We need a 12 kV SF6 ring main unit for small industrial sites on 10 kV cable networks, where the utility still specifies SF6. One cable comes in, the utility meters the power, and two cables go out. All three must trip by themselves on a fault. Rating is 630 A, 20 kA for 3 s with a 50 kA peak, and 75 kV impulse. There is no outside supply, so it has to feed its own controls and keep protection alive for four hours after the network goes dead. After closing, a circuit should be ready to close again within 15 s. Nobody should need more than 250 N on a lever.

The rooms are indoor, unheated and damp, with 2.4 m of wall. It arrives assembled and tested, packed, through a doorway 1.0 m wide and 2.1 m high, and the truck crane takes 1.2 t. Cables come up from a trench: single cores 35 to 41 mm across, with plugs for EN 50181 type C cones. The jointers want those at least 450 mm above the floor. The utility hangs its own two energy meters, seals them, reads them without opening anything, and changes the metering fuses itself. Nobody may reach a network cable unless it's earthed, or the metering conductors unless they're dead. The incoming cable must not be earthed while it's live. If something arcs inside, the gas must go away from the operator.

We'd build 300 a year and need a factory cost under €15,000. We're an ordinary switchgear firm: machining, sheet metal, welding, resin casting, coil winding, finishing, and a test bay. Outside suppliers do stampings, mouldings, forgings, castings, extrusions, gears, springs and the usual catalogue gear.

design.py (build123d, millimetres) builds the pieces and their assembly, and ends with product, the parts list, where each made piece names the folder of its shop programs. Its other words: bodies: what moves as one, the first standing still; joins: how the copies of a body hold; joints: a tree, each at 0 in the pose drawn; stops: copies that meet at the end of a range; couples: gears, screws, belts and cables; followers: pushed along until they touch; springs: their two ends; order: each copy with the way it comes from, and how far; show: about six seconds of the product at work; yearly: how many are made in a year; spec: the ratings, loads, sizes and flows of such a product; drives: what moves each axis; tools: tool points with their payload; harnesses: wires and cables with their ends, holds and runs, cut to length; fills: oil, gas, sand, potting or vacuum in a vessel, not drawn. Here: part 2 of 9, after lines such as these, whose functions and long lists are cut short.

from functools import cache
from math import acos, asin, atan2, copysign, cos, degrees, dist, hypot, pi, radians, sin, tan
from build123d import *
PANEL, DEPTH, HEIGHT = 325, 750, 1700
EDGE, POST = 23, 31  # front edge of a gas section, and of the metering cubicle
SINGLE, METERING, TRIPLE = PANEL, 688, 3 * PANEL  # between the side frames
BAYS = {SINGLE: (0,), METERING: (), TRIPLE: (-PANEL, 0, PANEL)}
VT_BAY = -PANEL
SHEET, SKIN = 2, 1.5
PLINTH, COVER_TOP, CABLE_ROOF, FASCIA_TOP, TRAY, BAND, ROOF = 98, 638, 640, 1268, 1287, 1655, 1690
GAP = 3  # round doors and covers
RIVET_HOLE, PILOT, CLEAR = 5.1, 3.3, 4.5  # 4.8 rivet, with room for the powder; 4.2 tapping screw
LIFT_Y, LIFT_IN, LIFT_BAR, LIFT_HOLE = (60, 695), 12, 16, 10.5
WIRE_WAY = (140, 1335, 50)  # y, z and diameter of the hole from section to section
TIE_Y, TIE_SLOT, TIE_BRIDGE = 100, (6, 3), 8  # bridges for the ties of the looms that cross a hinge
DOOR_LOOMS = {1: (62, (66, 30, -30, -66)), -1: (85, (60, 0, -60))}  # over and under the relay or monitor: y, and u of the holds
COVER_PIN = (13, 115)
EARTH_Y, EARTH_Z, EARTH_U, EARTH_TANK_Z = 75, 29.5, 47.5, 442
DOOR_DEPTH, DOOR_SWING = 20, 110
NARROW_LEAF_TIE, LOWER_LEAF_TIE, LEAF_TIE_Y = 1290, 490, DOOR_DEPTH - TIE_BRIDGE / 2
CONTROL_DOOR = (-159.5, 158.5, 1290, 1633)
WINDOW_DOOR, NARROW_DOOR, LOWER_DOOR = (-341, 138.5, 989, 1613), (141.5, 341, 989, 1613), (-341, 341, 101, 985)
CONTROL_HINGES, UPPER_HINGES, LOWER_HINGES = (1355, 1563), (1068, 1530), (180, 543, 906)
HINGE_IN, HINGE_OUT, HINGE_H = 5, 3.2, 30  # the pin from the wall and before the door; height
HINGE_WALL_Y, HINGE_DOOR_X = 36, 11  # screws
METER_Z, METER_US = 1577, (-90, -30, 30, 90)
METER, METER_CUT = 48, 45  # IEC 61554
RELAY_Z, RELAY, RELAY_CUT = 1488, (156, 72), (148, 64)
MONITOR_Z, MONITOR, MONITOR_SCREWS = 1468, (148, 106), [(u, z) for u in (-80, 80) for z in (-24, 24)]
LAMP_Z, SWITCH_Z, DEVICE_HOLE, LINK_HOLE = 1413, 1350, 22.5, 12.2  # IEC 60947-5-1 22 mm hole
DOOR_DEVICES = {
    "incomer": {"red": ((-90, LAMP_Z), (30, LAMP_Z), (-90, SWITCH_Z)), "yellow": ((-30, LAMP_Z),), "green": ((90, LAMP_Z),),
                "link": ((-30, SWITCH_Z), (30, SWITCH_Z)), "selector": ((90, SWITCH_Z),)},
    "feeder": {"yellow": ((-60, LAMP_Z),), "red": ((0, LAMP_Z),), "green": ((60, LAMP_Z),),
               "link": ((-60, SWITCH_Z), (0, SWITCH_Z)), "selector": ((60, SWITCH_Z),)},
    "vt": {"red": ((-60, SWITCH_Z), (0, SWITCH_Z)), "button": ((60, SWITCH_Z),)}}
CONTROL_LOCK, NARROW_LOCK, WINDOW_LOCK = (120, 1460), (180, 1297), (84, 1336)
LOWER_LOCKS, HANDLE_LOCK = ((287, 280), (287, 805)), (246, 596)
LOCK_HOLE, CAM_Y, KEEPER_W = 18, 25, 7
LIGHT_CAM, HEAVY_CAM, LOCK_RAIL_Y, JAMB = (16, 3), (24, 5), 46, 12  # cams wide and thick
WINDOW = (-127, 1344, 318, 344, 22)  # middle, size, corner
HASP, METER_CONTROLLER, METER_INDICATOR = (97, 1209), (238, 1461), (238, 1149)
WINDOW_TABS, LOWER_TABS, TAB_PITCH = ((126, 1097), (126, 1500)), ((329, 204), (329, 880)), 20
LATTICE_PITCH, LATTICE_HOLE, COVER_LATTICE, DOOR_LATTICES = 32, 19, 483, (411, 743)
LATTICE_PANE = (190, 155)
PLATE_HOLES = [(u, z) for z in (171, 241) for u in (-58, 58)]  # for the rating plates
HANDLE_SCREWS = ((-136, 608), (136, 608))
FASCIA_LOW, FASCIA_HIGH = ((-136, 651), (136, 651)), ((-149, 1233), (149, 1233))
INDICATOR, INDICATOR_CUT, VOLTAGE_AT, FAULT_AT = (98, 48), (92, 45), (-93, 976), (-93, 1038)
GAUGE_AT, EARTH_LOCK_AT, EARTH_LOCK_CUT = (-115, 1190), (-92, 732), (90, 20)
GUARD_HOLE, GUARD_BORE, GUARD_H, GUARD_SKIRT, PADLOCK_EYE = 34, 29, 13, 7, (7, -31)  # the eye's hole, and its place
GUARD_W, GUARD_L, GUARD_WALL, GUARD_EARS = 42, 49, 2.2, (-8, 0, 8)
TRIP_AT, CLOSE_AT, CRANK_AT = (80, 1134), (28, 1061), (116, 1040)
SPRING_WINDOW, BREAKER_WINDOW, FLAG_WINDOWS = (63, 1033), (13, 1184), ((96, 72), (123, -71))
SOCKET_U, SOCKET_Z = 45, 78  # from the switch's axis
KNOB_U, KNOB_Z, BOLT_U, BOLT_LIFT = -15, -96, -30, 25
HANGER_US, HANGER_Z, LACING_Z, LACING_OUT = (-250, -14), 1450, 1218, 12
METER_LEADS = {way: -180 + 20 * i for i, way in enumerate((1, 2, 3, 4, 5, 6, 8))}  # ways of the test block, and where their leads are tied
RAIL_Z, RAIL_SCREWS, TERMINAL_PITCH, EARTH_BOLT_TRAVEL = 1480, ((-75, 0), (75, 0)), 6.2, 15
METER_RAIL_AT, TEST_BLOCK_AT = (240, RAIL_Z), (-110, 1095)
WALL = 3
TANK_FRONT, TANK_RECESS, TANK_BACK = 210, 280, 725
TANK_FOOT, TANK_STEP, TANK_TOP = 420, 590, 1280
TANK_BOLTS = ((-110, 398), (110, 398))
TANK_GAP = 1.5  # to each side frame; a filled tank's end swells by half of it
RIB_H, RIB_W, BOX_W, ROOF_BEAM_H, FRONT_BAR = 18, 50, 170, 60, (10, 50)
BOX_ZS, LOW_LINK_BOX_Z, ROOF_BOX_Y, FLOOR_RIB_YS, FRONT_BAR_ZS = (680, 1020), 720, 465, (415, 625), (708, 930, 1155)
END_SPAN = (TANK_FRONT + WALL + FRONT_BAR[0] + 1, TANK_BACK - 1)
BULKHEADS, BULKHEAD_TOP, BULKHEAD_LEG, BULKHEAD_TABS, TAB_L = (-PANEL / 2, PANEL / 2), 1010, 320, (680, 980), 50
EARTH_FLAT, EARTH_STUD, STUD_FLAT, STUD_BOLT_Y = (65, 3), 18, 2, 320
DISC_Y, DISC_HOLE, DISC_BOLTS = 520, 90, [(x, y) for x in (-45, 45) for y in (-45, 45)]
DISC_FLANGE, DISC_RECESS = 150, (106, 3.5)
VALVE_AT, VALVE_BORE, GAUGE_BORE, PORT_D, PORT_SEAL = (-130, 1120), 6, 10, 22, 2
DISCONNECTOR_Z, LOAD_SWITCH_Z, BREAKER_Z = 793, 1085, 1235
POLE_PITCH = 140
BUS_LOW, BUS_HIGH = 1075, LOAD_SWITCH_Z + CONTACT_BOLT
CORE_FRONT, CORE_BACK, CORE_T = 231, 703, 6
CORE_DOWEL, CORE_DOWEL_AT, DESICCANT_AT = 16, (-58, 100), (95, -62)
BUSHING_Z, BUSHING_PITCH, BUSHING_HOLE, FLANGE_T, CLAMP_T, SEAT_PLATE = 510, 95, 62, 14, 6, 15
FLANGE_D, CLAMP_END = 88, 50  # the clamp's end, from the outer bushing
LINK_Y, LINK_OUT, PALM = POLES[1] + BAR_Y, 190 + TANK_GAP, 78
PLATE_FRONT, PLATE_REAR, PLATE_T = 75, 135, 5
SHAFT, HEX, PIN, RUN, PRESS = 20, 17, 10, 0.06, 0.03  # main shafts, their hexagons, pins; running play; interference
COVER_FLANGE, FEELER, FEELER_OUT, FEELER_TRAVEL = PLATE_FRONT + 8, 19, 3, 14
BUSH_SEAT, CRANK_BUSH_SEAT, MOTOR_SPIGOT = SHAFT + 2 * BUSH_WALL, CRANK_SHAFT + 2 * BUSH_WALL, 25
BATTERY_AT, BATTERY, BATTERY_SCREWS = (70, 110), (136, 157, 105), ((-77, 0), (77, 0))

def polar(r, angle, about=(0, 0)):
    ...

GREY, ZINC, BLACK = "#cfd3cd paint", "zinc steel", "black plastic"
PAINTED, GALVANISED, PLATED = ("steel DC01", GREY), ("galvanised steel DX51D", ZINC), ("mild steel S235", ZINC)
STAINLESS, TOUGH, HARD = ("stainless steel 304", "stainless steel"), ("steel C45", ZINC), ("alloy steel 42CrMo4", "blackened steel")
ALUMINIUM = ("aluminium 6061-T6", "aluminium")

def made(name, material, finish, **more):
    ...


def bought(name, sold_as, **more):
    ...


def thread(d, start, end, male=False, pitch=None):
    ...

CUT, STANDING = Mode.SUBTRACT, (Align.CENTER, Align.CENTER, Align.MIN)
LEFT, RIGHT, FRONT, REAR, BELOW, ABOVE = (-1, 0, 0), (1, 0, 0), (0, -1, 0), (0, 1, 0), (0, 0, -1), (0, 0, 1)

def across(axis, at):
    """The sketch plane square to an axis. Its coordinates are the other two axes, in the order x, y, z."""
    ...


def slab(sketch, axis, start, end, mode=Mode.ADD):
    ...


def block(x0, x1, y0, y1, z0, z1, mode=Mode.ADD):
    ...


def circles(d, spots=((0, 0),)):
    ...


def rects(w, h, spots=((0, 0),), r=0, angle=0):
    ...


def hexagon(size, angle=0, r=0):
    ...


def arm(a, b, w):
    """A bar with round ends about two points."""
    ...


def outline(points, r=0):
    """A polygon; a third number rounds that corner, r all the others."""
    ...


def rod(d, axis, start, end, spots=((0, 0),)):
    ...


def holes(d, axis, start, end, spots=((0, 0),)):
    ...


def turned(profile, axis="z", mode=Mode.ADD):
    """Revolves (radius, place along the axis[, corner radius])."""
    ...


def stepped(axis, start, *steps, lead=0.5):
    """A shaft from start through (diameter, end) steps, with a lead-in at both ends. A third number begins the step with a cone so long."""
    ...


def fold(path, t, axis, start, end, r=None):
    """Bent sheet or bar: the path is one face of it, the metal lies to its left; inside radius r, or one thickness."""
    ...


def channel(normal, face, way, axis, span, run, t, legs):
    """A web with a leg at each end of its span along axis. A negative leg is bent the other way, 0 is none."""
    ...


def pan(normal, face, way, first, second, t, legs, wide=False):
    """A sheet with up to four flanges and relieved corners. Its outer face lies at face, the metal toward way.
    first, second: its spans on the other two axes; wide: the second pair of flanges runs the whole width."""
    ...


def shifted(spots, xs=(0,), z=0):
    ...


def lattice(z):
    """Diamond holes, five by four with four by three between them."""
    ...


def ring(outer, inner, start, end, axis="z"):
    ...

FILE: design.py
@made("Lacing bar", "steel DC01", "#7a3a22 paint")
def make_lacing_bar():
    """The meter's leads are tied to it."""
    with BuildPart() as p:
        fold([(175, 0), (155, 0), (155, -LACING_OUT), (-155, -LACING_OUT), (-155, 0), (-175, 0)], SKIN, "z", -5, 5)
        holes(4, "y", -LACING_OUT - SKIN, -LACING_OUT, [(u - TEST_BLOCK_AT[0] + side * 5, 0) for u in METER_LEADS.values() for side in (-1, 1)])  # for the ties
    return p.part


@made("Lifting bar", "mild steel S235", GREY, threads=[thread(10, [0, y, 0], [0, y, -LIFT_BAR]) for y in LIFT_Y])
def make_lifting_bar():
    with BuildPart() as p:
        block(-LIFT_BAR / 2, LIFT_BAR / 2, LIFT_Y[0] - 20, LIFT_Y[1] + 20, -LIFT_BAR, 0)
        holes(10, "z", -LIFT_BAR, 0, [(0, y) for y in LIFT_Y])
    return p.part


COUPLING_L = EDGE + POST - 2 * SHEET


@made("Coupling boss", "mild steel S235", GREY, threads=[thread(10, [0, 0, COUPLING_L], [0, 0, COUPLING_L - 25])])
def make_coupling_boss():
    with BuildPart() as p:
        stepped("z", 0, (20, COUPLING_L))
        holes(10, "z", COUPLING_L - 25, COUPLING_L)
    return p.part


@made("Cover pin", *STAINLESS)
def make_cover_pin():
    with BuildPart() as p:
        stepped("z", -8, (8, 8))
    return p.part


@made("Cover stud", *STAINLESS)
def make_cover_stud():
    with BuildPart() as p:
        stepped("z", -8, (8, SHEET), (16, 2 * SHEET))
    return p.part


# ================================================================ cable covers and fascias
COVER_W, COVER_FOOT = PANEL / 2 - 1.5, PLINTH + GAP


@made("Cable cover", *PAINTED)
def make_cable_cover():
    y, z = COVER_PIN
    with BuildPart() as p:
        pan("y", 0, 1, (-COVER_W, COVER_W), (COVER_FOOT, COVER_TOP - 4), SHEET, (25, 25, 0, COVER_FLANGE))
        slab(lattice(COVER_LATTICE), "y", 0, SHEET, CUT)
        holes(3, "y", 0, SHEET, PLATE_HOLES)
        holes(PILOT, "y", 0, SHEET, HANDLE_SCREWS)
        slab(arm((y, z - 0.15), (y, PLINTH), 8.3), "x", -COVER_W, COVER_W, CUT)  # hooks
        for x in (-COVER_W, COVER_W - SHEET):  # ears keep it on its pins until it is tilted
            block(x, x + SHEET, 2 * SHEET + 1, y, COVER_TOP - 12, CABLE_ROOF - 0.3)
        slab(rects(22, 4, [(BOLT_U, PLATE_FRONT - 1.7)]), "z", COVER_TOP - 6, COVER_TOP, CUT)  # for the interlock bolt
    return p.part


@made("Cover handle", "steel DC01", "#eceeea paint")
def make_cover_handle():
    radius, slant, foot = 4, 30, 602
    apex = (0, COVER_TOP + (radius + SHEET) * (1 / tan(radians(slant / 2)) - 1))
    tip = polar(46, 270 - slant, apex)
    grip = Plane((0, *tip), (1, 0, 0), (0, *polar(1, -slant)))
    with BuildPart() as p:
        fold([(0, foot), apex, tip], SHEET, "x", -COVER_W, COVER_W, radius)
        for side in (-1, 1):
            extrude(grip * outline([(side * COVER_W, 17), (side * (COVER_W - 40), 0), (side * COVER_W, 0)]), amount=2 * SHEET, both=True, mode=CUT)
            slab(outline([(side * COVER_W, 624), (side * (COVER_W - 18), foot), (side * COVER_W, foot)]), "y", -SHEET, 0, CUT)
        holes(CLEAR, "y", -SHEET, 0, HANDLE_SCREWS)
    return p.part


def pane(w, h, t, r):
    with BuildPart() as p:
        with BuildSketch():
            RectangleRounded(w, h, r)
        extrude(amount=t)
    return p.part


@made("Lattice pane", "PC", "clear")
def make_lattice_pane():
    return pane(*LATTICE_PANE, 2, 5)


@made("Door pane", "PC", "clear")
def make_door_pane():
    """It backs both lattices of the lower door."""
    return pane(LATTICE_PANE[0], LATTICE_PANE[1] + DOOR_LATTICES[1] - DOOR_LATTICES[0], 2, 5)


@made("Window pane", "PC", "clear")
def make_window_pane():
    return pane(WINDOW[2] + 30, WINDOW[3] + 30, 2, 10)


def sockets(switch_z):
    return [(SOCKET_U, switch_z + side * SOCKET_Z) for side in (1, -1)]


def fascia(breaker, gauge, earth_lock=False):
    w, switch_z = PANEL / 2 - 1, DISCONNECTOR_Z if breaker else LOAD_SWITCH_Z
    with BuildPart() as p:
        channel("y", 0, 1, "z", (COVER_TOP + GAP, FASCIA_TOP), (-w, w), SHEET, (0, 15))
        slab(rects(9, 554, [(-w, 944), (w, 944)]), "y", 0, SHEET, CUT)
        channel("y", 0, 1, "x", (-w, w), (669, 1219), SHEET, (15, 15))
        holes(7, "y", 0, SHEET, FASCIA_LOW + FASCIA_HIGH)
        holes(GUARD_HOLE, "y", 0, SHEET, sockets(switch_z) + [TRIP_AT, CLOSE_AT, CRANK_AT] * breaker)
        slab(rects(*INDICATOR_CUT, [VOLTAGE_AT] + [FAULT_AT] * breaker), "y", 0, SHEET, CUT)
        slab(rects(6, 12, shifted(FLAG_WINDOWS, z=switch_z) + [SPRING_WINDOW, BREAKER_WINDOW] * breaker, 2), "y", 0, SHEET, CUT)
        slab(rects(6, 62, [(KNOB_U, switch_z + KNOB_Z + 14)], 1), "y", 0, SHEET, CUT)
        if gauge:
            holes(64, "y", 0, SHEET, [GAUGE_AT])
        if earth_lock:
            slab(rects(*EARTH_LOCK_CUT, [EARTH_LOCK_AT]), "y", 0, SHEET, CUT)
    return p.part


@made("Fascia incomer", *PAINTED)
def make_fascia_incomer():
    return fascia(breaker=True, gauge=True, earth_lock=True)


@made("Fascia VT", *PAINTED)
def make_fascia_vt():
    return fascia(breaker=False, gauge=True)


@made("Fascia feeder", *PAINTED)
def make_fascia_feeder():
    return fascia(breaker=True, gauge=False)


GUARD_BARB = [(GUARD_HOLE / 2 + out, z) for out, z in ((-0.4, -GUARD_SKIRT), (0.5, -SHEET - 0.5), (0.5, -SHEET), (-0.15, -SHEET), (-0.15, 0))]


def guard_outline(length, inset):
    with BuildSketch() as s:
        Circle(length / 2 - inset)
        if length > GUARD_W:
            Rectangle(GUARD_W - 2 * inset, 2 * length, mode=Mode.INTERSECT)
    return s.sketch


def guard(length):
    """A cup that snaps into the fascia, with three ears above and a padlock eye below. A shackle through the flats of a socket's cup bars the lever."""
    r, (eye, eye_y), draft = length / 2, PADLOCK_EYE, 0.25
    tail = eye_y - eye
    with BuildPart() as p:
        extrude(rects(GUARD_WALL + 0.4, -tail, [(0, tail / 2)]), amount=GUARD_H - 0.5, taper=1)
        fillet(p.edges().group_by(Axis.Z)[-1].sort_by(Axis.Y)[0], 4)
        holes(eye, "x", -2, 2, [(eye_y, GUARD_H / 2)])
        extrude(rects(GUARD_WALL + 0.4, 10, [(u, r) for u in GUARD_EARS]), amount=7, taper=1)
        for inset, floor, lean, mode in ((0, 0, draft, Mode.ADD), (GUARD_WALL + draft, GUARD_WALL, -draft, CUT)):
            loft([across("z", floor) * guard_outline(length, inset), across("z", GUARD_H) * guard_outline(length, inset + lean)], ruled=True, mode=mode)
        turned([(0, -GUARD_SKIRT), *GUARD_BARB, (0, 0)])
        turned([(0, -GUARD_SKIRT), (GUARD_BORE / 2 + 0.5, -GUARD_SKIRT), (GUARD_BORE / 2, GUARD_WALL), (0, GUARD_WALL)], mode=CUT)
        if length > GUARD_W:
            holes(eye, "x", -GUARD_W, GUARD_W, [(0, GUARD_H / 2)])
        for angle in (45, 135):  # slits, so that the barbs give
            extrude(across("z", -GUARD_SKIRT) * rects(2 * GUARD_HOLE, 3, angle=angle), amount=GUARD_SKIRT, taper=2, mode=CUT)
    return p.part


@made("Padlock guard", "PA6", "#55585a plastic")
def make_padlock_guard():
    return guard(GUARD_L)


@made("Knob guard", "PA6", "#55585a plastic")
def make_knob_guard():
    return guard(GUARD_W)


# ================================================================ doors
def door_pan(size, hinges, lock_spots, side=-1):
    """The folded leaf, with holes for its hinges on that side and for its locks."""
    x0, x1, z0, z1 = size
    pan("y", 0, 1, (x0, x1), (z0, z1), SKIN, [DOOR_DEPTH] * 4)
    x = (x0 if side < 0 else x1) - side * (HINGE_IN - GAP + HINGE_DOOR_X)
    holes(CLEAR, "y", 0, SKIN, [(x, z) for z in hinges])
    slab(rects(LOCK_HOLE, LOCK_HOLE, lock_spots), "y", 0, SKIN, CUT)


def flange_tie(x, z):
    """A slot in a door's hinge flange; the loom's tie passes through it and round the flange's edge."""
    slab(rects(*TIE_SLOT, [(DOOR_DEPTH - TIE_BRIDGE - TIE_SLOT[1] / 2, z)], angle=90), "x", x - SKIN, x + SKIN, CUT)


def control_door(kind):
    with BuildPart() as p:
        door_pan(CONTROL_DOOR, CONTROL_HINGES, [CONTROL_LOCK])
        slab(rects(METER_CUT, METER_CUT, [(u, METER_Z) for u in METER_US]), "y", 0, SKIN, CUT)
        for device, spots in DOOR_DEVICES[kind].items():
            slab(rects(LINK_HOLE, 2 * LINK_HOLE, spots) if device == "link" else circles(DEVICE_HOLE, spots), "y", 0, SKIN, CUT)
        if kind == "vt":
            slab(rects(MONITOR[0] + 1, MONITOR[1] + 1, [(0, MONITOR_Z)]), "y", 0, SKIN, CUT)
            holes(3.4, "y", 0, SKIN, shifted(MONITOR_SCREWS, z=MONITOR_Z))
        else:
            slab(rects(*RELAY_CUT, [(0, RELAY_Z)]), "y", 0, SKIN, CUT)
    return p.part


@made("Control door incomer", *PAINTED)
def make_control_door_incomer():
    return control_door("incomer")


@made("Control door VT", *PAINTED)
def make_control_door_vt():
    return control_door("vt")


@made("Control door feeder", *PAINTED)
def make_control_door_feeder():
    return control_door("feeder")


def tab_rivets(tabs):
    return [(u, z + side * TAB_PITCH / 2) for u, z in tabs for side in (-1, 1)]


@made("Window door", *PAINTED)
def make_window_door():
    u, z, w, h, r = WINDOW
    with BuildPart() as p:
        door_pan(WINDOW_DOOR, UPPER_HINGES, [WINDOW_LOCK])
        slab(rects(w, h, [(u, z)], r), "y", 0, SKIN, CUT)
        holes(RIVET_HOLE, "y", 0, SKIN, tab_rivets(WINDOW_TABS))
        holes(CLEAR, "y", 0, SKIN, [HASP])
    return p.part


@made("Narrow door", *PAINTED)
def make_narrow_door():
    with BuildPart() as p:
        door_pan(NARROW_DOOR, UPPER_HINGES, [NARROW_LOCK], side=1)
        slab(rects(METER_CUT, METER_CUT, [METER_CONTROLLER]), "y", 0, SKIN, CUT)
        slab(rects(*INDICATOR_CUT, [METER_INDICATOR]), "y", 0, SKIN, CUT)
        flange_tie(NARROW_DOOR[1], NARROW_LEAF_TIE)
    return p.part


@made("Lower door", *PAINTED)
def make_lower_door():
    with BuildPart() as p:
        door_pan(LOWER_DOOR, LOWER_HINGES, [*LOWER_LOCKS, HANDLE_LOCK])
        for z in DOOR_LATTICES:
            slab(lattice(z), "y", 0, SKIN, CUT)
        holes(RIVET_HOLE, "y", 0, SKIN, tab_rivets(LOWER_TABS))
        holes(2, "y", 0, SKIN, PLATE_HOLES[2:])
        flange_tie(LOWER_DOOR[0], LOWER_LEAF_TIE)
    return p.part


def door_stiffener(tabs, path):
    """An angle behind the free edge of a metering door."""
    with BuildPart() as p:
        fold(path, SHEET, "z", tabs[0][1] - 25, tabs[1][1] + 25)
        holes(RIVET_HOLE, "y", SKIN, SKIN + SHEET, [(0, z) for _, z in tab_rivets(tabs)])
    return p.part


@made("Window door stiffener", *GALVANISED)
def make_window_door_stiffener():
    return door_stiffener(WINDOW_TABS, [(-18, DOOR_DEPTH - 2), (-18, SKIN), (8, SKIN)])


@made("Lower door stiffener", *GALVANISED)
def make_lower_door_stiffener():
    """The lock rail: each cam passes through it 5 mm before its keeper, so that a pull on the door shears the cam instead of bending it."""
    (w, t), leg, slot = HEAVY_CAM, 10, 78
    cams = [(z, 1) for _, z in LOWER_LOCKS] + [(HANDLE_LOCK[1], -1)]
    with BuildPart() as p:
        add(door_stiffener(LOWER_TABS, [(-18, SKIN), (leg, SKIN), (leg, LOCK_RAIL_Y)]))
        slab(rects(t + 0.8, slot, [(CAM_Y + t / 2, z + way * (slot - w - 2) / 2) for z, way in cams]), "x", leg - SHEET, leg, CUT)
    return p.part


def lock_cam(length, section):
    w, t = section
    with BuildPart() as p:
        slab(arm((0, 0), (length - w / 2, 0), w), "z", -CAM_Y - t, -CAM_Y)
        slab(rects(8.1, 8.1), "z", -CAM_Y - t, -CAM_Y, CUT)
    return p.part


@made("Lock cam short", *PLATED)
def make_lock_cam_short():
    return lock_cam(50, LIGHT_CAM)


@made("Lock cam medium", "structural steel S355", ZINC)
def make_lock_cam_medium():
    return lock_cam(68, HEAVY_CAM)


@made("Lock cam long", "structural steel S355", ZINC)
def make_lock_cam_long():
    return lock_cam(110, HEAVY_CAM)


# ================================================================ bought door furniture
HINGE = "cabinet hinge 30 mm, die-cast zinc, with stop at 110 degrees"
LIGHT_SPINDLE, HEAVY_SPINDLE = ([thread(6, [0, 0, -CAM_Y - t], [0, 0, -CAM_Y + 8])] for _, t in (LIGHT_CAM, HEAVY_CAM))


@bought("Hinge frame leaf", HINGE, material="zinc", finish="chrome", grams=22)
def make_hinge_frame_leaf():
    """The pin is on z; the wall lies toward -x. The open door rests on its nose."""
    h, stop = HINGE_H / 2, [polar(along, -DOOR_SWING, polar(HINGE_OUT, 90 - DOOR_SWING)) for along in (6, 1)]
    with BuildPart() as p:
        block(-HINGE_IN, -2.6, 5, HINGE_OUT + HINGE_WALL_Y + 8, -h, h)
        slab(outline([(-HINGE_IN, 6), (-HINGE_IN, -3), *stop, (0, 0), (-2.6, 1), (-2.6, 6)]), "z", -5, 5)
        rod(6, "z", -5, 5)
        rod(3, "z", -h, h)
        holes(CLEAR, "x", -HINGE_IN, 0, [(HINGE_OUT + HINGE_WALL_Y, 0)])
    return p.part


@bought("Hinge door leaf", HINGE, material="zinc", finish="chrome", grams=12, threads=[thread(4, [HINGE_DOOR_X, HINGE_OUT, 0], [HINGE_DOOR_X, 0, 0])])
def make_hinge_door_leaf():
    h = HINGE_H / 2
    with BuildPart() as p:
        block(0, 15, 0, HINGE_OUT, -h, h)
        rod(6, "z", -h, h)
        holes(6.4, "z", -5.1, 5)
        block(-1, 7, 0, HINGE_OUT, -5.1, 5, CUT)
        holes(3.1, "z", -h, h)
        holes(4, "y", 0, HINGE_OUT, [(HINGE_DOOR_X, 0)])
    return p.part


def case(cut, depth, panel):
    """The part of a device behind its bezel, with spring catches above and below."""
    w, h = cut[0] / 2 - 0.2, cut[1] / 2 - 0.2
    block(-w, w, -h, h, -depth, 0)
    for side in (-1, 1):
        for x in (-0.7 * w, 0.7 * w):
            slab(outline([(side * h, -panel), (side * (h + 0.7), -panel), (side * h, -panel - 2.5)]), "x", x - w / 6, x + w / 6)


def lock_barrel(height):
    case((LOCK_HOLE, LOCK_HOLE), CAM_Y - 0.1, SKIN)
    holes(12.1, "z", -CAM_Y, height)


def lock_spindle(height, cam):
    rod(12, "z", -CAM_Y, height)
    block(-4, 4, -4, 4, -CAM_Y - cam[1], -CAM_Y)
    holes(6, "z", -CAM_Y - cam[1], -CAM_Y + 8)


OVAL_LOCK, FLUSH_LOCK = "quarter-turn lock, oval 25 x 52, snap-in", "quarter-turn flush lock 24 x 80, snap-in"
SOLENOID_LOCK = "solenoid door lock 24 V 5 W with lever handle and release button, no emergency key"


@bought("Oval lock", OVAL_LOCK, material="PA6", finish=BLACK, grams=18)
def make_oval_lock():
    with BuildPart() as p:
        with BuildSketch():
            Ellipse(12.5, 26)
        extrude(amount=6)
        fillet(p.edges().group_by(Axis.Z)[-1], 2.5)
        lock_barrel(6)
    return p.part


@bought("Oval lock plug", OVAL_LOCK, material="zinc", finish="black paint", grams=22, threads=LIGHT_SPINDLE)
def make_oval_lock_plug():
    with BuildPart() as p:
        lock_spindle(6, LIGHT_CAM)
        rod(15, "z", 6, 7.5)
        block(-0.75, 0.75, -4, 4, 3, 8, CUT)
    return p.part


@bought("Flush lock", FLUSH_LOCK, material="zinc", finish="steel", grams=70)
def make_flush_lock():
    with BuildPart() as p:
        slab(rects(24, 80, r=2), "z", 0, 3)
        rod(11, "z", 3, 4, [(0, -30)])
        lock_barrel(3)
    return p.part


@bought("Flush lock lever", FLUSH_LOCK, material="zinc", finish="chrome", grams=35, threads=HEAVY_SPINDLE)
def make_flush_lock_lever():
    with BuildPart() as p:
        lock_spindle(3, HEAVY_CAM)
        slab(arm((0, -12), (0, 22), 14), "z", 3, 7)
    return p.part


@bought("Solenoid door lock", SOLENOID_LOCK, material="zinc", finish="steel", grams=420)
def make_solenoid_door_lock():
    with BuildPart() as p:
        slab(rects(68, 90, [(8, -9)], 3), "z", 0, 6)
        slab(rects(60, 82, [(8, -9)], 2), "z", 5, 6, CUT)
        rod(28, "z", 5, 12)
        rod(10, "z", 5, 9, [(12, -38)])  # release button
        fold([(-12, -53), (14, -78), (31, -53)], 3, "z", 1, 4)  # sealing bail
        lock_barrel(12)
    return p.part


@bought("Door handle", SOLENOID_LOCK, material="zinc", finish="black paint", grams=160, threads=HEAVY_SPINDLE)
def make_door_handle():
    with BuildPart() as p:
        slab(outline([(-12, 14, 9), (-5.5, -84, 5), (5.5, -84, 5), (12, 14, 9)]), "z", 30, 42)
        fillet(p.edges().group_by(Axis.Z)[-1], 3)
        rod(22, "z", 12, 30)
        lock_spindle(12, HEAVY_CAM)
    return p.part


@bought("Seal hasp", "lead-seal cup 20 x 38, M4", material="zinc", finish="chrome", grams=20, threads=[thread(4, [0, 0, 0], [0, 0, 5])])
def make_seal_hasp():
    with BuildPart() as p:
        slab(arm((0, -9), (0, 9), 20), "z", 0, 3)
        stepped("z", 2, (12, 14), lead=1)
        holes(2.5, "x", -6, 6, [(0, 10)])
        holes(4, "z", 0, 6)
    return p.part


# ================================================================ bought instruments
# Rows of screw clamps, each in its unit's frame: the middle of the mouths, the way out, the way along, pitch, names
DOWN, BACK = (0, -1, 0), (0, 0, -1)
CLAMPS = {"meter": ((0, 0, -50), DOWN, RIGHT, 12, "1 2"), "controller": ((0, 0, -75), DOWN, RIGHT, 8, "H1 H2 N L"),
          "relay inputs": ((30, 15, -108), BACK, RIGHT, 8, "IA IB IC IN"), "relay outputs": ((30, -15, -108), BACK, RIGHT, 6, "+ - TRIP CLOSE ALARM TRIPPED"),
          "monitor inputs": ((30, 35, -108), BACK, RIGHT, 8, "L N UA UB UC"), "monitor outputs": ((30, -35, -108), BACK, RIGHT, 8, "+ - 0V ON ALARM HORN"),
          "lamp": ((0, 0, -42), BACK, RIGHT, 8, "+ -"), "selector": ((0, 0, -42), BACK, RIGHT, 5.5, "TRIP + CLOSE"), "link": ((0, 0, -25), BACK, DOWN, 10, "1 2"),
          "auxiliary": ((30, -6, 21), RIGHT, ABOVE, 5, "11 12 23 24 31 32 34"),
          "ring CT": ((-BUSHING_PITCH, 47, 45), ABOVE, RIGHT, 8, "IA IB IC IN"), "fault sensors": ((0, 47, 45), ABOVE, RIGHT, 8, "SA SB SC SN"),
          "supply VT": ((-138, 175, 232), ABOVE, REAR, 10, "L N UA UB UC"), "battery": ((-50, 65, BATTERY[2] + 10), ABOVE, RIGHT, 10, "+ -"),
          "secondary": ((0, 0, 18), ABOVE, RIGHT, 14, "1 2")}


def mouths(kind):
    at, _, along, pitch, names = CLAMPS[kind]
    return {name: Vector(at) + Vector(along) * pitch * (i - names.count(" ") / 2) for i, name in enumerate(names.split())}


def clamps(*kinds):
    for kind in kinds:
        at, out, along, pitch, _ = CLAMPS[kind]
        plane = Plane(at, along, out)
        spots = [plane.to_local_coords(mouth) for mouth in mouths(kind).values()]
        extrude(plane * rects(pitch * len(spots), 10), amount=-12)
        extrude(plane * rects(3.5, 5, spots), amount=-9, mode=CUT)


PLUG_AT, PLUG_PITCH = (-22, 0, -60), 5.08  # the socket in an indicator's back


def plug_socket(pins):
    slab(rects(PLUG_PITCH * pins + 1, 16, [PLUG_AT[:2]]), "z", PLUG_AT[2], PLUG_AT[2] + 8.5, CUT)


def tie_anchors(height):
    """A sunk bridge in the top and the bottom of a case, where the looms leave for the hinge."""
    (w, slot), reach = TIE_SLOT, (TIE_BRIDGE + TIE_SLOT[1]) / 2
    for side, (y, us) in DOOR_LOOMS.items():
        slab(rects(2 * slot, slot, [(side * height / 2, k * reach - y) for k in (-1, 1)]), "x", us[-1] - w / 2, us[-1] + w / 2, CUT)
        slab(rects(slot, TIE_BRIDGE + 2 * slot, [(side * (height / 2 - SHEET - slot / 2), -y)]), "x", us[-1] - w / 2, us[-1] + w / 2, CUT)


def bezel(size, height, window, middle=(0, 0)):
    slab(rects(*size, r=2), "z", 0, height)
    slab(rects(*window, [middle]), "z", height - 2, height, CUT)


POINTER_METER, CONTROLLER = "pointer meter 48 x 48", "humidity controller 48 x 48 with built-in sensor, 220 V 3 W"
PROTECTION, VT_MONITOR = "protection relay 156 x 72, 24 V 5 W", "VT monitor and battery charger, 220 V to 24 V 300 W, with mains and battery alarms"
VOLTAGE_INDICATOR = "capacitive voltage indicator 96 x 48, with a 24 V relay that picks up when all phases are dead"


METER_PIVOT = (12, -12)


@bought("Meter", POINTER_METER, material="ABS V0", finish=BLACK, grams=75)
def make_meter():
    with BuildPart() as p:
        bezel((METER, METER), 6, (41, 41))
        rod(9, "z", 4, 6, [METER_PIVOT])
        slab(arm(METER_PIVOT, (-14, -8), 1), "z", 5.5, 6)
        case((METER_CUT, METER_CUT), 45, SKIN)
        clamps("meter")
    return p.part


@bought("Meter dial", POINTER_METER, material="aluminium", finish="#e4e8f4 paint", grams=5)
def make_meter_dial():
    with BuildPart() as p:
        slab(rects(41, 41), "z", 4, 5)
        holes(9, "z", 4, 5, [METER_PIVOT])
        for angle in range(90, 181, 15):
            slab(rects(4, 0.8, [polar(27, angle, METER_PIVOT)], angle=angle), "z", 4.7, 5, CUT)
    return p.part


@bought("Humidity controller", CONTROLLER, material="ABS V0", finish="#2c2e2e plastic", grams=120)
def make_humidity_controller():
    with BuildPart() as p:
        bezel((METER, METER), 10, (42, 20), (0, 11))
        rod(5, "z", 10, 11, [(x, -13) for x in (-15, -5, 5, 15)])
        case((METER_CUT, METER_CUT), 70, SKIN)
        clamps("controller")
    return p.part


@bought("Relay", PROTECTION, material="ABS V0", finish="#eeeeea plastic", grams=750)
def make_relay():
    with BuildPart() as p:
        bezel(RELAY, 6, (90, 48), (-21, 1))
        rod(10, "z", 6, 7.5, [polar(10.5, a, (46, 1)) for a in range(0, 360, 90)])
        rod(6, "z", 6, 7.5, [(35, 1 + side * 21) for side in (-1, 1)])
        case(RELAY_CUT, 100, SKIN)
        tie_anchors(RELAY_CUT[1])
        clamps("relay inputs", "relay outputs")
    return p.part


@bought("Relay display", PROTECTION, material="PC", finish=BLACK, grams=45)
def make_relay_display():
    with BuildPart() as p:
        slab(rects(90, 48, [(-21, 1)]), "z", 4, 6.5)
        slab(rects(54, 30, [(-13, 1)]), "z", 5.5, 6.5, CUT)
        holes(3, "z", 5.5, 6.5, [(-59, y) for y in (-14, -4, 6, 16)])
    return p.part


@bought("VT monitor", VT_MONITOR, material="aluminium", finish="black paint", grams=1400,
        threads=[thread(3, [u, z, -SKIN], [u, z, -SKIN - 5]) for u, z in MONITOR_SCREWS])
def make_vt_monitor():
    with BuildPart() as p:
        slab(rects(*MONITOR), "z", -100, 2)
        slab(rects(MONITOR[0] + 22, 64), "z", -SKIN - 5, -SKIN)
        holes(3, "z", -SKIN - 5, -SKIN, MONITOR_SCREWS)
        tie_anchors(MONITOR[1])
        clamps("monitor inputs", "monitor outputs")
    return p.part


@bought("VT monitor face", VT_MONITOR, material="PC", finish="white plastic", grams=15)
def make_vt_monitor_face():
    with BuildPart() as p:
        slab(rects(34, MONITOR[1] - 3), "z", 2, 4)
        holes(4, "z", 2, 4, [(8, -4 - 7 * i) for i in range(4)])
    return p.part


@bought("Voltage indicator", VOLTAGE_INDICATOR, material="ABS V0", finish=BLACK, grams=130)
def make_voltage_indicator():
    with BuildPart() as p:
        bezel(INDICATOR, 5, (42, 28), (-18, -1))
        holes(4, "z", 1, 5, [(x, -10) for x in (14, 24, 34)])
        case(INDICATOR_CUT, 60, SHEET)
        plug_socket(7)
    return p.part


@bought("Fault indicator", "short-circuit and earth-fault indicator 96 x 48, 24 V 1 W, for three current sensors", material="ABS V0", finish=BLACK, grams=140)
def make_fault_indicator():
    with BuildPart() as p:
        bezel(INDICATOR, 5, (52, 32), (14, 0))
        rod(17, "z", 5, 8, [(-31, -5)])
        case(INDICATOR_CUT, 60, SHEET)
        plug_socket(6)
    return p.part


EARTHING_LOCK, BLADE_GUIDE = "solenoid earthing lock 24 V 5 W, 104 x 26, with sprung blocking blade and release button, no emergency key", (2.5, 9, -9.5, -7.5)


@bought("Earthing lock", EARTHING_LOCK, material="zinc", finish="steel", grams=260)
def make_earthing_lock():
    low, high, back, face = BLADE_GUIDE
    with BuildPart() as p:
        bezel((104, 26), 6, (32, 12), (-10, 0))
        rod(11, "z", 6, 9, [(-38, 0)])  # the button that feeds the coil
        slab(arm((-56, 0), (52, 0), 9), "z", 0, 3)
        case(EARTH_LOCK_CUT, 40, SHEET)
        slab(outline([(-45, -4), (-30, -40), (-45, -40)]), "y", -11, 11, CUT)  # it is swung in, blade first
        block(10, 45, low - 0.1, high + 0.1, back - 0.1, face + 0.1, CUT)
        block(10, 20 + EARTH_BOLT_TRAVEL, -5.1, high, back - 0.1, face + 0.1, CUT)
    return p.part


@bought("Earthing lock blade", EARTHING_LOCK, material="stainless steel", finish="stainless steel", grams=16)
def make_earthing_lock_blade():
    """It stands before the earth socket until the coil draws it back, which takes a dead cable."""
    low, high, back, face = BLADE_GUIDE
    heel, tip = 10 + EARTH_BOLT_TRAVEL, SOCKET_U - EARTH_LOCK_AT[0] + 3
    with BuildPart() as p:
        slab(outline([(heel, -5), (heel + 10, -5), (heel + 10, low), (tip - 20, low, 3), (tip - 20, -high, 3), (tip, -high, 1), (tip, high, 3), (heel, high)]), "z", back, face)
    return p.part


def barrel_22(kind="lamp"):
    rod(22, "z", -20, 0)
    rod(20, "z", -42, -20)
    clamps(kind)


def lamp():
    with BuildPart() as p:
        turned([(0, 0), (14.5, 0), (14.5, 4), (13, 4), (13, 12, 4), (0, 12)])
        barrel_22()
    return p.part


THREAD_22 = [thread(22, [0, 0, 0], [0, 0, -20], True, 1.5)]


@bought("Lamp red", "signal lamp 22 mm, LED, 24 V 0.5 W, red", material="PC", finish="#a81622 plastic", grams=17, threads=THREAD_22)
def make_lamp_red():
    return lamp()


@bought("Lamp yellow", "signal lamp 22 mm, LED, 24 V 0.5 W, yellow", material="PC", finish="#eda414 plastic", grams=17, threads=THREAD_22)
def make_lamp_yellow():
    return lamp()


@bought("Lamp green", "signal lamp 22 mm, LED, 24 V 0.5 W, green", material="PC", finish="#108455 plastic", grams=17, threads=THREAD_22)
def make_lamp_green():
    return lamp()


@bought("Buzzer", "panel buzzer 22 mm, 24 V", material="PA6", finish=BLACK, grams=20, threads=THREAD_22)
def make_buzzer():
    with BuildPart() as p:
        turned([(0, 0), (14.5, 0), (14.5, 9, 2), (11.5, 9), (11.5, 6), (10, 6), (10, 11, 2), (0, 11)])
        barrel_22()
    return p.part


@bought("Device nut", "panel nut M22 x 1.5", material="PA6", finish=BLACK, grams=2, threads=[thread(22, [0, 0, 0], [0, 0, 5], pitch=1.5)])
def make_device_nut():
    with BuildPart() as p:
        slab(hexagon(27), "z", 0, 5)
        holes(22, "z", 0, 5)
    return p.part


SELECTOR = "rotary cam switch 16 A, 1-0-2, plate 48 x 48, for a 22 mm hole"


@bought("Selector", SELECTOR, material="ABS", finish="#c4c6c4 plastic", grams=85, threads=THREAD_22)
def make_selector():
    with BuildPart() as p:
        slab(rects(METER, METER, r=4), "z", 0, 6)
        slab(rects(43, 43, r=3), "z", 5, 6, CUT)
        barrel_22("selector")
        holes(6.1, "z", -15, 6)
    return p.part


@bought("Selector knob", SELECTOR, material="PA6", finish=BLACK, grams=8)
def make_selector_knob():
    with BuildPart() as p:
        stepped("z", -15, (6, 5), (25, 13))
        slab(outline([(-6, -19), (6, -19), (3.5, 19), (-3.5, 19)], 3), "z", 7, 28)
    return p.part


@bought("Trip link", "protection isolating link, snap-in", material="PC", finish="#f0e4e6 plastic", grams=20)
def make_trip_link():
    with BuildPart() as p:
        slab(rects(17, 28, r=4), "z", 0, 5)
        slab(rects(11, 38, r=4), "z", 5, 20)
        case((LINK_HOLE, 2 * LINK_HOLE), 25, SKIN)
        clamps("link")
    return p.part


@bought("Gas gauge", "SF6 density gauge 63, back entry G1/4, 0 to 1 bar", material="stainless steel", finish="steel", inside="white paint", grams=195,
        threads=[thread(13.16, [0, 0, 0], [0, 0, -13], True, 1.337)])
def make_gas_gauge():
    with BuildPart() as p:
        turned([(0, -13), (6.58, -13), (6.58, 8), (31, 8), (31, 42, 2), (27, 42), (26, 31), (0, 31)])
        slab(hexagon(PORT_D), "z", 0, 8)
        slab(arm((0, -5), (0, 17), 2), "z", 31, 32)
        for angle in range(-45, 226, 27):
            slab(rects(5, 1, [polar(21.5, angle)], angle=angle), "z", 30.7, 31, CUT)
    return p.part


# ================================================================ control gear
def din_rail(slots, overhang=0):
    length = 25 * slots + 5
    with BuildPart() as p:
        half = [(13.5, 0), (13.5, 6.5), (17.5, 6.5), (17.5, 7.5), (12.5, 7.5), (12.5, 1)]
        slab(outline(half + [(-y, z) for y, z in half[::-1]]), "x", -length / 2 - overhang, length / 2)
        slab(rects(15, 5.3, [(25 * (i - slots // 2), 0) for i in range(slots)], 2.6), "z", 0, 1, CUT)
    return p.part


@bought("DIN rail", "DIN rail EN 60715 35 x 7.5, 295 long", material="steel", finish=ZINC, grams=98)
def make_din_rail():
    return din_rail(11, 15)


@bought("Short DIN rail", "DIN rail EN 60715 35 x 7.5, 180 long", material="steel", finish=ZINC, grams=60)
def make_short_din_rail():
    return din_rail(7)


# Rail devices: ways, their pitch, height, and how far each tier of clamps stands before the wall.
RAIL_WAYS = {"Miniature breaker": (2, 17.8, 85, (32,)), "Terminal row": (25, TERMINAL_PITCH, 60, (16, 31)), "Short terminal row": (13, TERMINAL_PITCH, 60, (16, 31)),
             "Test block": (13, TERMINAL_PITCH, 60, (16, 31)), "DC breaker": (2, 8.9, 85, (32,)), "Motor breaker": (2, 8.9, 85, (32,)),
             "VT breaker": (2, 8.9, 85, (32,)), "Anti-pump relay": (3, 5.9, 85, (32,))}


def rail_mouth(name, way, side, tier):
    ways, pitch, h, tiers = RAIL_WAYS[name]
    return (way - (ways + 1) / 2) * pitch, side * h / 2, tiers[tier]


def rail_foot(w):
    """Takes a 35 mm rail whose back is z = 0."""
    block(-w / 2, w / 2, -16, 16, 2, 7.5, CUT)
    block(-w / 2, w / 2, -17.6, 17.6, 6.3, 7.5, CUT)

def rail_device(name, shoulder, nose, depth):
    ways, pitch, h, tiers = RAIL_WAYS[name]
    w, xs = ways * pitch, [rail_mouth(name, way + 1, 1, 0)[0] for way in range(ways)]
    with BuildPart() as p:
        block(-w / 2, w / 2, -h / 2, h / 2, 2, 7.5 + shoulder)
        block(-w / 2, w / 2, -nose / 2, nose / 2, 7.5, 7.5 + depth)
        rail_foot(w)
        for side in (-1, 1):
            slab(rects(0.6 * pitch, 6, [(x, z) for x in xs for z in tiers]), "y", side * (h / 2 - 9), side * h / 2, CUT)
    return p.part


@bought("Miniature breaker", "circuit breaker 2-pole C6 400 V", material="PA6-GF30 V0", finish="light grey plastic", grams=136)
def make_miniature_breaker():
    return rail_device("Miniature breaker", 44, 45, 68)


@bought("DC breaker", "circuit breaker C6 60 V DC, two poles in one module", material="PA6-GF30 V0", finish="light grey plastic", grams=110)
def make_dc_breaker():
    return rail_device("DC breaker", 44, 45, 68)


@bought("Motor breaker", "circuit breaker C4 60 V DC, two poles in one module", material="PA6-GF30 V0", finish="light grey plastic", grams=110)
def make_motor_breaker():
    return rail_device("Motor breaker", 44, 45, 68)


@bought("VT breaker", "circuit breaker B2 230 V, two poles in one module", material="PA6-GF30 V0", finish="light grey plastic", grams=110)
def make_vt_breaker():
    return rail_device("VT breaker", 44, 45, 68)


@bought("Anti-pump relay", "anti-pumping relay 24 V 1 W, self-holding, break contact 10 A, rail module", material="PA6-GF30 V0", finish="grey plastic", grams=70)
def make_anti_pump_relay():
    """It picks up as the breaker shuts, and keeps the closing circuit broken for as long as the command stands."""
    return rail_device("Anti-pump relay", 44, 45, 60)


TERMINALS = "ways 4 mm2 32 A, four clamps each, with plug-in bridges and test sockets; way 13 earths on the rail"


@bought("Terminal row", f"rail terminal block, 25 {TERMINALS}", material="PA6-GF30 V0", finish="grey plastic", grams=340)
def make_terminal_row():
    return rail_device("Terminal row", 31.5, 33.4, 42)


@bought("Short terminal row", f"rail terminal block, 13 {TERMINALS}", material="PA6-GF30 V0", finish="grey plastic", grams=180)
def make_short_terminal_row():
    return rail_device("Short terminal row", 31.5, 33.4, 42)


@bought("Test block", "meter test block, 13 ways 4 mm2 32 A, with disconnect slides, shorting links on ways 1 to 4 and a sealable cover; way 13 earths on the rail",
        material="PA6-GF30 V0", finish="grey plastic", grams=260)
def make_test_block():
    return rail_device("Test block", 31.5, 33.4, 42)


HEATER_LEADS = (0, -26, 16)


@bought("Heater", "anti-condensation heater 220 V 30 W, self-limiting PTC with thermal fuse, class II, rail clip", material="aluminium", finish="black paint", grams=110)
def make_heater():
    with BuildPart() as p:
        block(-12.5, 12.5, -26, 26, 2, 60)
        rail_foot(25)
        slab(rects(9, 4, [(x, 28 + 6.5 * i) for x in (-8, 8) for i in range(5)]), "y", -26, 26, CUT)
    return p.part


def grommet(hole, bore, grip):
    with BuildPart() as p:
        turned([(bore / 2, -2), (hole / 2 + 3, -2), (hole / 2 + 3, 0), (hole / 2, 0), (hole / 2, grip), (hole / 2 + 3, grip), (hole / 2 + 3, grip + 2), (bore / 2, grip + 2)])
    return p.part


@bought("Wire grommet", "rubber grommet for a 50 mm hole, 2 mm panel", material="rubber", finish="black rubber", grams=9)
def make_wire_grommet():
    return grommet(WIRE_WAY[2], 42, SHEET)


# ================================================================ gas tanks
def switch_height(x):
    return LOAD_SWITCH_Z if x == VT_BAY else DISCONNECTOR_Z


def row(pitch):
    return [(k * pitch, 0) for k in (-1, 0, 1)]


def clamp_bolts(pitch):
    """Four round each bushing."""
    return [(side * u, z) for side in (-1, 1) for u in (pitch / 2, pitch + CLAMP_END - 12) for z in (-42, 42)]


TANK_PATH = [(TANK_BACK, TANK_TOP), (TANK_FRONT, TANK_TOP), (TANK_FRONT, TANK_STEP), (TANK_RECESS, TANK_STEP), (TANK_RECESS, TANK_FOOT), (TANK_BACK, TANK_FOOT)]


def tank_shell(width):
    w = width / 2 - TANK_GAP - WALL
    with BuildPart() as p:
        fold(TANK_PATH, WALL, "x", -w, w)
        shafts = [(x, switch_height(x)) for x in BAYS[width]] + [(x, BREAKER_Z) for x in BAYS[width] if x != VT_BAY]
        holes(SEAL_HOUSING + 2 * SEAL_FLOAT, "y", TANK_FRONT, TANK_FRONT + WALL, shafts)
        holes(6, "y", TANK_FRONT, TANK_FRONT + WALL, shifted([GAUGE_AT, VALVE_AT], BAYS[width][:1]))
        holes(BUSHING_HOLE, "y", TANK_RECESS, TANK_RECESS + WALL, shifted(row(BUSHING_PITCH), BAYS[width], BUSHING_Z))
        holes(9, "y", TANK_RECESS, TANK_RECESS + WALL, shifted(clamp_bolts(BUSHING_PITCH), BAYS[width], BUSHING_Z))
        holes(EARTH_STUD, "y", TANK_RECESS, TANK_RECESS + WALL, [(EARTH_U, EARTH_TANK_Z)])
        holes(DISC_HOLE, "z", TANK_FOOT, TANK_FOOT + WALL, [(0, DISC_Y)])
        holes(9, "z", TANK_FOOT, TANK_FOOT + WALL, shifted(DISC_BOLTS, z=DISC_Y))
    return p.part


def tank_end(link_z=None):
    with BuildPart() as p:
        slab(outline([(*point, r * WALL) for point, r in zip(TANK_PATH, (0, 2, 2, 1, 2, 0))]), "x", -WALL / 2, WALL / 2)
        if link_z:
            holes(BUSHING_HOLE, "x", -WALL, WALL, shifted(row(POLE_PITCH), [LINK_Y], link_z))
            holes(9, "x", -WALL, WALL, shifted(clamp_bolts(POLE_PITCH), [LINK_Y], link_z))
    return p.part


def core_dowels(width):
    return [(x + CORE_DOWEL_AT[0], switch_height(x) + CORE_DOWEL_AT[1]) for x in BAYS[width]]


def tank_back(width):
    w = width / 2 - TANK_GAP
    with BuildPart() as p:
        block(-w, w, 0, WALL, TANK_FOOT - 40, TANK_TOP)
        holes(9, "y", 0, WALL, TANK_BOLTS)
        holes(CORE_DOWEL, "y", 0, WALL, core_dowels(width))
        if width == TRIPLE:
            slab(rects(WALL + 0.2, TAB_L + 0.4, [(x, z) for x in BULKHEADS for z in BULKHEAD_TABS]), "y", 0, WALL, CUT)
    return p.part


def rib(length, width, height=RIB_H):
    """A channel from wall to wall, welded on by its toes."""
    with BuildPart() as p:
        channel("z", height, -1, "y", (-width / 2, width / 2), (-length / 2, length / 2), WALL, (height, height))
    return p.part


def clear_width(width):
    return width - 2 * (TANK_GAP + WALL)


def front_bar(width):
    with BuildPart() as p:
        slab(rects(*FRONT_BAR, [(FRONT_BAR[0] / 2, 0)]), "x", -clear_width(width) / 2, clear_width(width) / 2)
        if width == TRIPLE:  # clears the head of the VT core's comb bolt
            holes(20, "y", 0, FRONT_BAR[0], shifted(COMB_ENDS[:1], z=-FRONT_BAR_ZS[-1]))
    return p.part


def bushing_seat(pitch, length, middle=0):
    """Seal-welded inside the wall; its tapped holes are blind."""
    with BuildPart() as p:
        slab(rects(length, 110, [(middle, 0)], 10), "z", -WALL - SEAT_PLATE, -WALL)
        holes(BUSHING_HOLE + 2 * WALL, "z", -WALL - SEAT_PLATE, -WALL, row(pitch))
        holes(8, "z", -WALL - 10, -WALL, clamp_bolts(pitch))
    return p.part


def bushing_clamp(pitch):
    """It is bolted tight to the wall; its recesses hold the flanges all round, and set the squeeze of their O-rings."""
    with BuildPart() as p:
        slab(rects(2 * (pitch + CLAMP_END), 106, r=10), "z", 0, FLANGE_T + CLAMP_T)
        holes(FLANGE_D + 1, "z", 0, FLANGE_T, row(pitch))
        holes(71, "z", 0, FLANGE_T + CLAMP_T, row(pitch))
        holes(9, "z", 0, FLANGE_T + CLAMP_T, clamp_bolts(pitch))
    return p.part


def seat_threads(spots):
    return [thread(8, [x, y, -WALL], [x, y, -WALL - 10]) for x, y in spots]


@made("Tank shell single", *STAINLESS)
def make_tank_shell_single():
    return tank_shell(SINGLE)


@made("Tank shell triple", *STAINLESS)
def make_tank_shell_triple():
    return tank_shell(TRIPLE)


@made("Tank end plain", *STAINLESS)
def make_tank_end_plain():
    return tank_end()


@made("Tank end low link", *STAINLESS)
def make_tank_end_low_link():
    return tank_end(BUS_LOW)


@made("Tank end high link", *STAINLESS)
def make_tank_end_high_link():
    return tank_end(BUS_HIGH)


@made("Tank back single", *STAINLESS)
def make_tank_back_single():
    return tank_back(SINGLE)


@made("Tank back triple", *STAINLESS)
def make_tank_back_triple():
    return tank_back(TRIPLE)


@made("Tank rib short", *STAINLESS)
def make_tank_rib_short():
    return rib(clear_width(SINGLE), RIB_W)


@made("Tank rib long", *STAINLESS)
def make_tank_rib_long():
    return rib(clear_width(TRIPLE), RIB_W)


@made("Box rib single", *STAINLESS)
def make_box_rib_single():
    return rib(clear_width(SINGLE), BOX_W)


@made("Box rib triple", *STAINLESS)
def make_box_rib_triple():
    return rib(clear_width(TRIPLE), BOX_W)


@made("Box rib end", *STAINLESS)
def make_box_rib_end():
    return rib(END_SPAN[1] - END_SPAN[0], BOX_W)


@made("Tank roof beam", *STAINLESS)
def make_tank_roof_beam():
    return rib(clear_width(TRIPLE), BOX_W, ROOF_BEAM_H)


@made("Front bar single", *STAINLESS)
def make_front_bar_single():
    return front_bar(SINGLE)


@made("Front bar triple", *STAINLESS)
def make_front_bar_triple():
    return front_bar(TRIPLE)


@made("Tank bulkhead", *STAINLESS)
def make_tank_bulkhead():
    """Ties front, floor and back between two bays, under the busbars. Its tabs are seal-welded through the back."""
    face, recess, floor, ledge, top, t = TANK_FRONT + WALL, TANK_RECESS + WALL, TANK_FOOT + WALL, TANK_STEP + WALL, TANK_TOP - WALL, WALL / 2
    with BuildPart() as p:
        slab(outline([(face, top, 10), (face, ledge, 10), (recess, ledge), (recess, floor, 10), (TANK_BACK, floor), (TANK_BACK, BULKHEAD_TOP),
                      (BULKHEAD_LEG, BULKHEAD_TOP, 30), (BULKHEAD_LEG, top)]), "x", -t, t)
        slab(rects(2 * WALL, TAB_L, [(TANK_BACK, z) for z in BULKHEAD_TABS]), "x", -t, t)
        slab(rects(2 * FRONT_BAR[0], FRONT_BAR[1] + 1, [(face, z) for z in FRONT_BAR_ZS]), "x", -t, t, CUT)
        slab(rects(RIB_W + 1, 2 * RIB_H, [(y, floor) for y in FLOOR_RIB_YS]), "x", -t, t, CUT)
        slab(rects(40, 116, [(TANK_BACK, DISCONNECTOR_Z + COMB_AT[1] + 20)], 5), "x", -t, t, CUT)  # for the earth link
        slab(rects(260, 170, [(LINK_Y, z) for z in (590, 840)], 50), "x", -t, t, CUT)  # the gas's way to the bursting disc
    return p.part


@made("Core dowel", *STAINLESS)
def make_core_dowel():
    """Carries the rear of a core, and lets the tank's back breathe."""
    with BuildPart() as p:
        stepped("y", CORE_BACK - 8, (10, CORE_BACK - 7), (CORE_DOWEL, TANK_BACK + WALL, 6))
    return p.part


@made("Cable bushing seat", *STAINLESS, threads=seat_threads(clamp_bolts(BUSHING_PITCH)))
def make_cable_bushing_seat():
    return bushing_seat(BUSHING_PITCH, 2 * (BUSHING_PITCH + CLAMP_END))


@made("Link bushing seat", *STAINLESS, threads=seat_threads(clamp_bolts(POLE_PITCH)))
def make_link_bushing_seat():
    """It runs from front to back, and stiffens the end wall."""
    return bushing_seat(POLE_PITCH, END_SPAN[1] - END_SPAN[0], sum(END_SPAN) / 2 - LINK_Y)


@made("Cable bushing clamp", *ALUMINIUM)
def make_cable_bushing_clamp():
    return bushing_clamp(BUSHING_PITCH)


@made("Link bushing clamp", *ALUMINIUM)
def make_link_bushing_clamp():
    return bushing_clamp(POLE_PITCH)


@made("Relief seat", *STAINLESS, threads=seat_threads(DISC_BOLTS))
def make_relief_seat():
    with BuildPart() as p:
        add(ring(DISC_FLANGE, DISC_HOLE + 2 * WALL, -WALL - SEAT_PLATE, -WALL))
        holes(8, "z", -WALL - 10, -WALL, DISC_BOLTS)
    return p.part


@made("Relief flange", *STAINLESS)
def make_relief_flange():
    """It seats on the tank; its recess sets the squeeze of the O-ring over the disc."""
    with BuildPart() as p:
        add(ring(DISC_FLANGE, DISC_HOLE, 0, 10))
        holes(DISC_RECESS[0], "z", 0, DISC_RECESS[1])
        holes(9, "z", 0, 10, DISC_BOLTS)
    return p.part


@bought("Bursting disc", "bursting disc DN90, 0.2 MPa, scored", material="stainless steel", finish="steel", grams=35)
def make_bursting_disc():
    with BuildPart() as p:
        with BuildSketch(Plane.XZ):
            with BuildLine():
                RadiusArc((0, 9), (43, 3), 157)
                Polyline((43, 3), (52.9, 3), (52.9, 3.5), (43, 3.5))
                RadiusArc((0, 9.5), (43, 3.5), 157)
                Line((0, 9), (0, 9.5))
            make_face()
        revolve(axis=Axis.Z)
    return p.part


SEAL_FRONT, SEAL_FLOAT, SEAL_FLANGE, SEAL_REBATE, SEAL_THREAD = 170, 1.5, 52, (42.4, 2.3), (TANK_FRONT - 12, TANK_FRONT)
SEAL_HOUSING, SEAL_RINGS, SEAL_BORE, SEAL_GROOVE = 32, (178, 188), SHAFT + 0.2, SHAFT + 5
BUSH_RECESS = (BUSH_SEAT + 0.1, CORE_FRONT - CORE_T - 5)
SEAL_GROOVES = [(y - 2, y + 2) for y in SEAL_RINGS]


@made("Seal housing", *STAINLESS, threads=[thread(SEAL_HOUSING, *([0, y, 0] for y in SEAL_THREAD), True, 1.5)])
def make_seal_housing():
    """A cartridge that is centred on the core's bush and floats in the wall's hole, until a nut draws its flange and O-ring against the wall."""
    inside, (step_d, step_l) = TANK_FRONT + WALL, SEAL_REBATE
    with BuildPart() as p:
        stepped("y", SEAL_FRONT, (SEAL_HOUSING - 2.2, SEAL_THREAD[0]), (SEAL_HOUSING, SEAL_THREAD[1]), (SEAL_HOUSING - 2.2, inside),
                (step_d, inside + step_l), (SEAL_FLANGE, CORE_FRONT - CORE_T))
        holes(SEAL_BORE, "y", SEAL_FRONT, CORE_FRONT)
        holes(BUSH_RECESS[0], "y", BUSH_RECESS[1], CORE_FRONT)
        for span in SEAL_GROOVES:
            holes(SEAL_GROOVE, "y", *span)
    return p.part


@bought("Seal nut", "lock nut M32 x 1.5, 41 across flats, 7 high", material="brass", finish="brass", grams=38, threads=[thread(SEAL_HOUSING, [0, 0, 0], [0, 0, 7], pitch=1.5)])
def make_seal_nut():
    return hex_nut(SEAL_HOUSING, 41, 7)


def boss(length, tap, depth, bore=0, d=20):
    with BuildPart() as p:
        stepped("z", 0, (d, length))
        holes(tap, "z", length - depth, length)
        if bore:
            holes(bore, "z", 0, length)
    return p.part
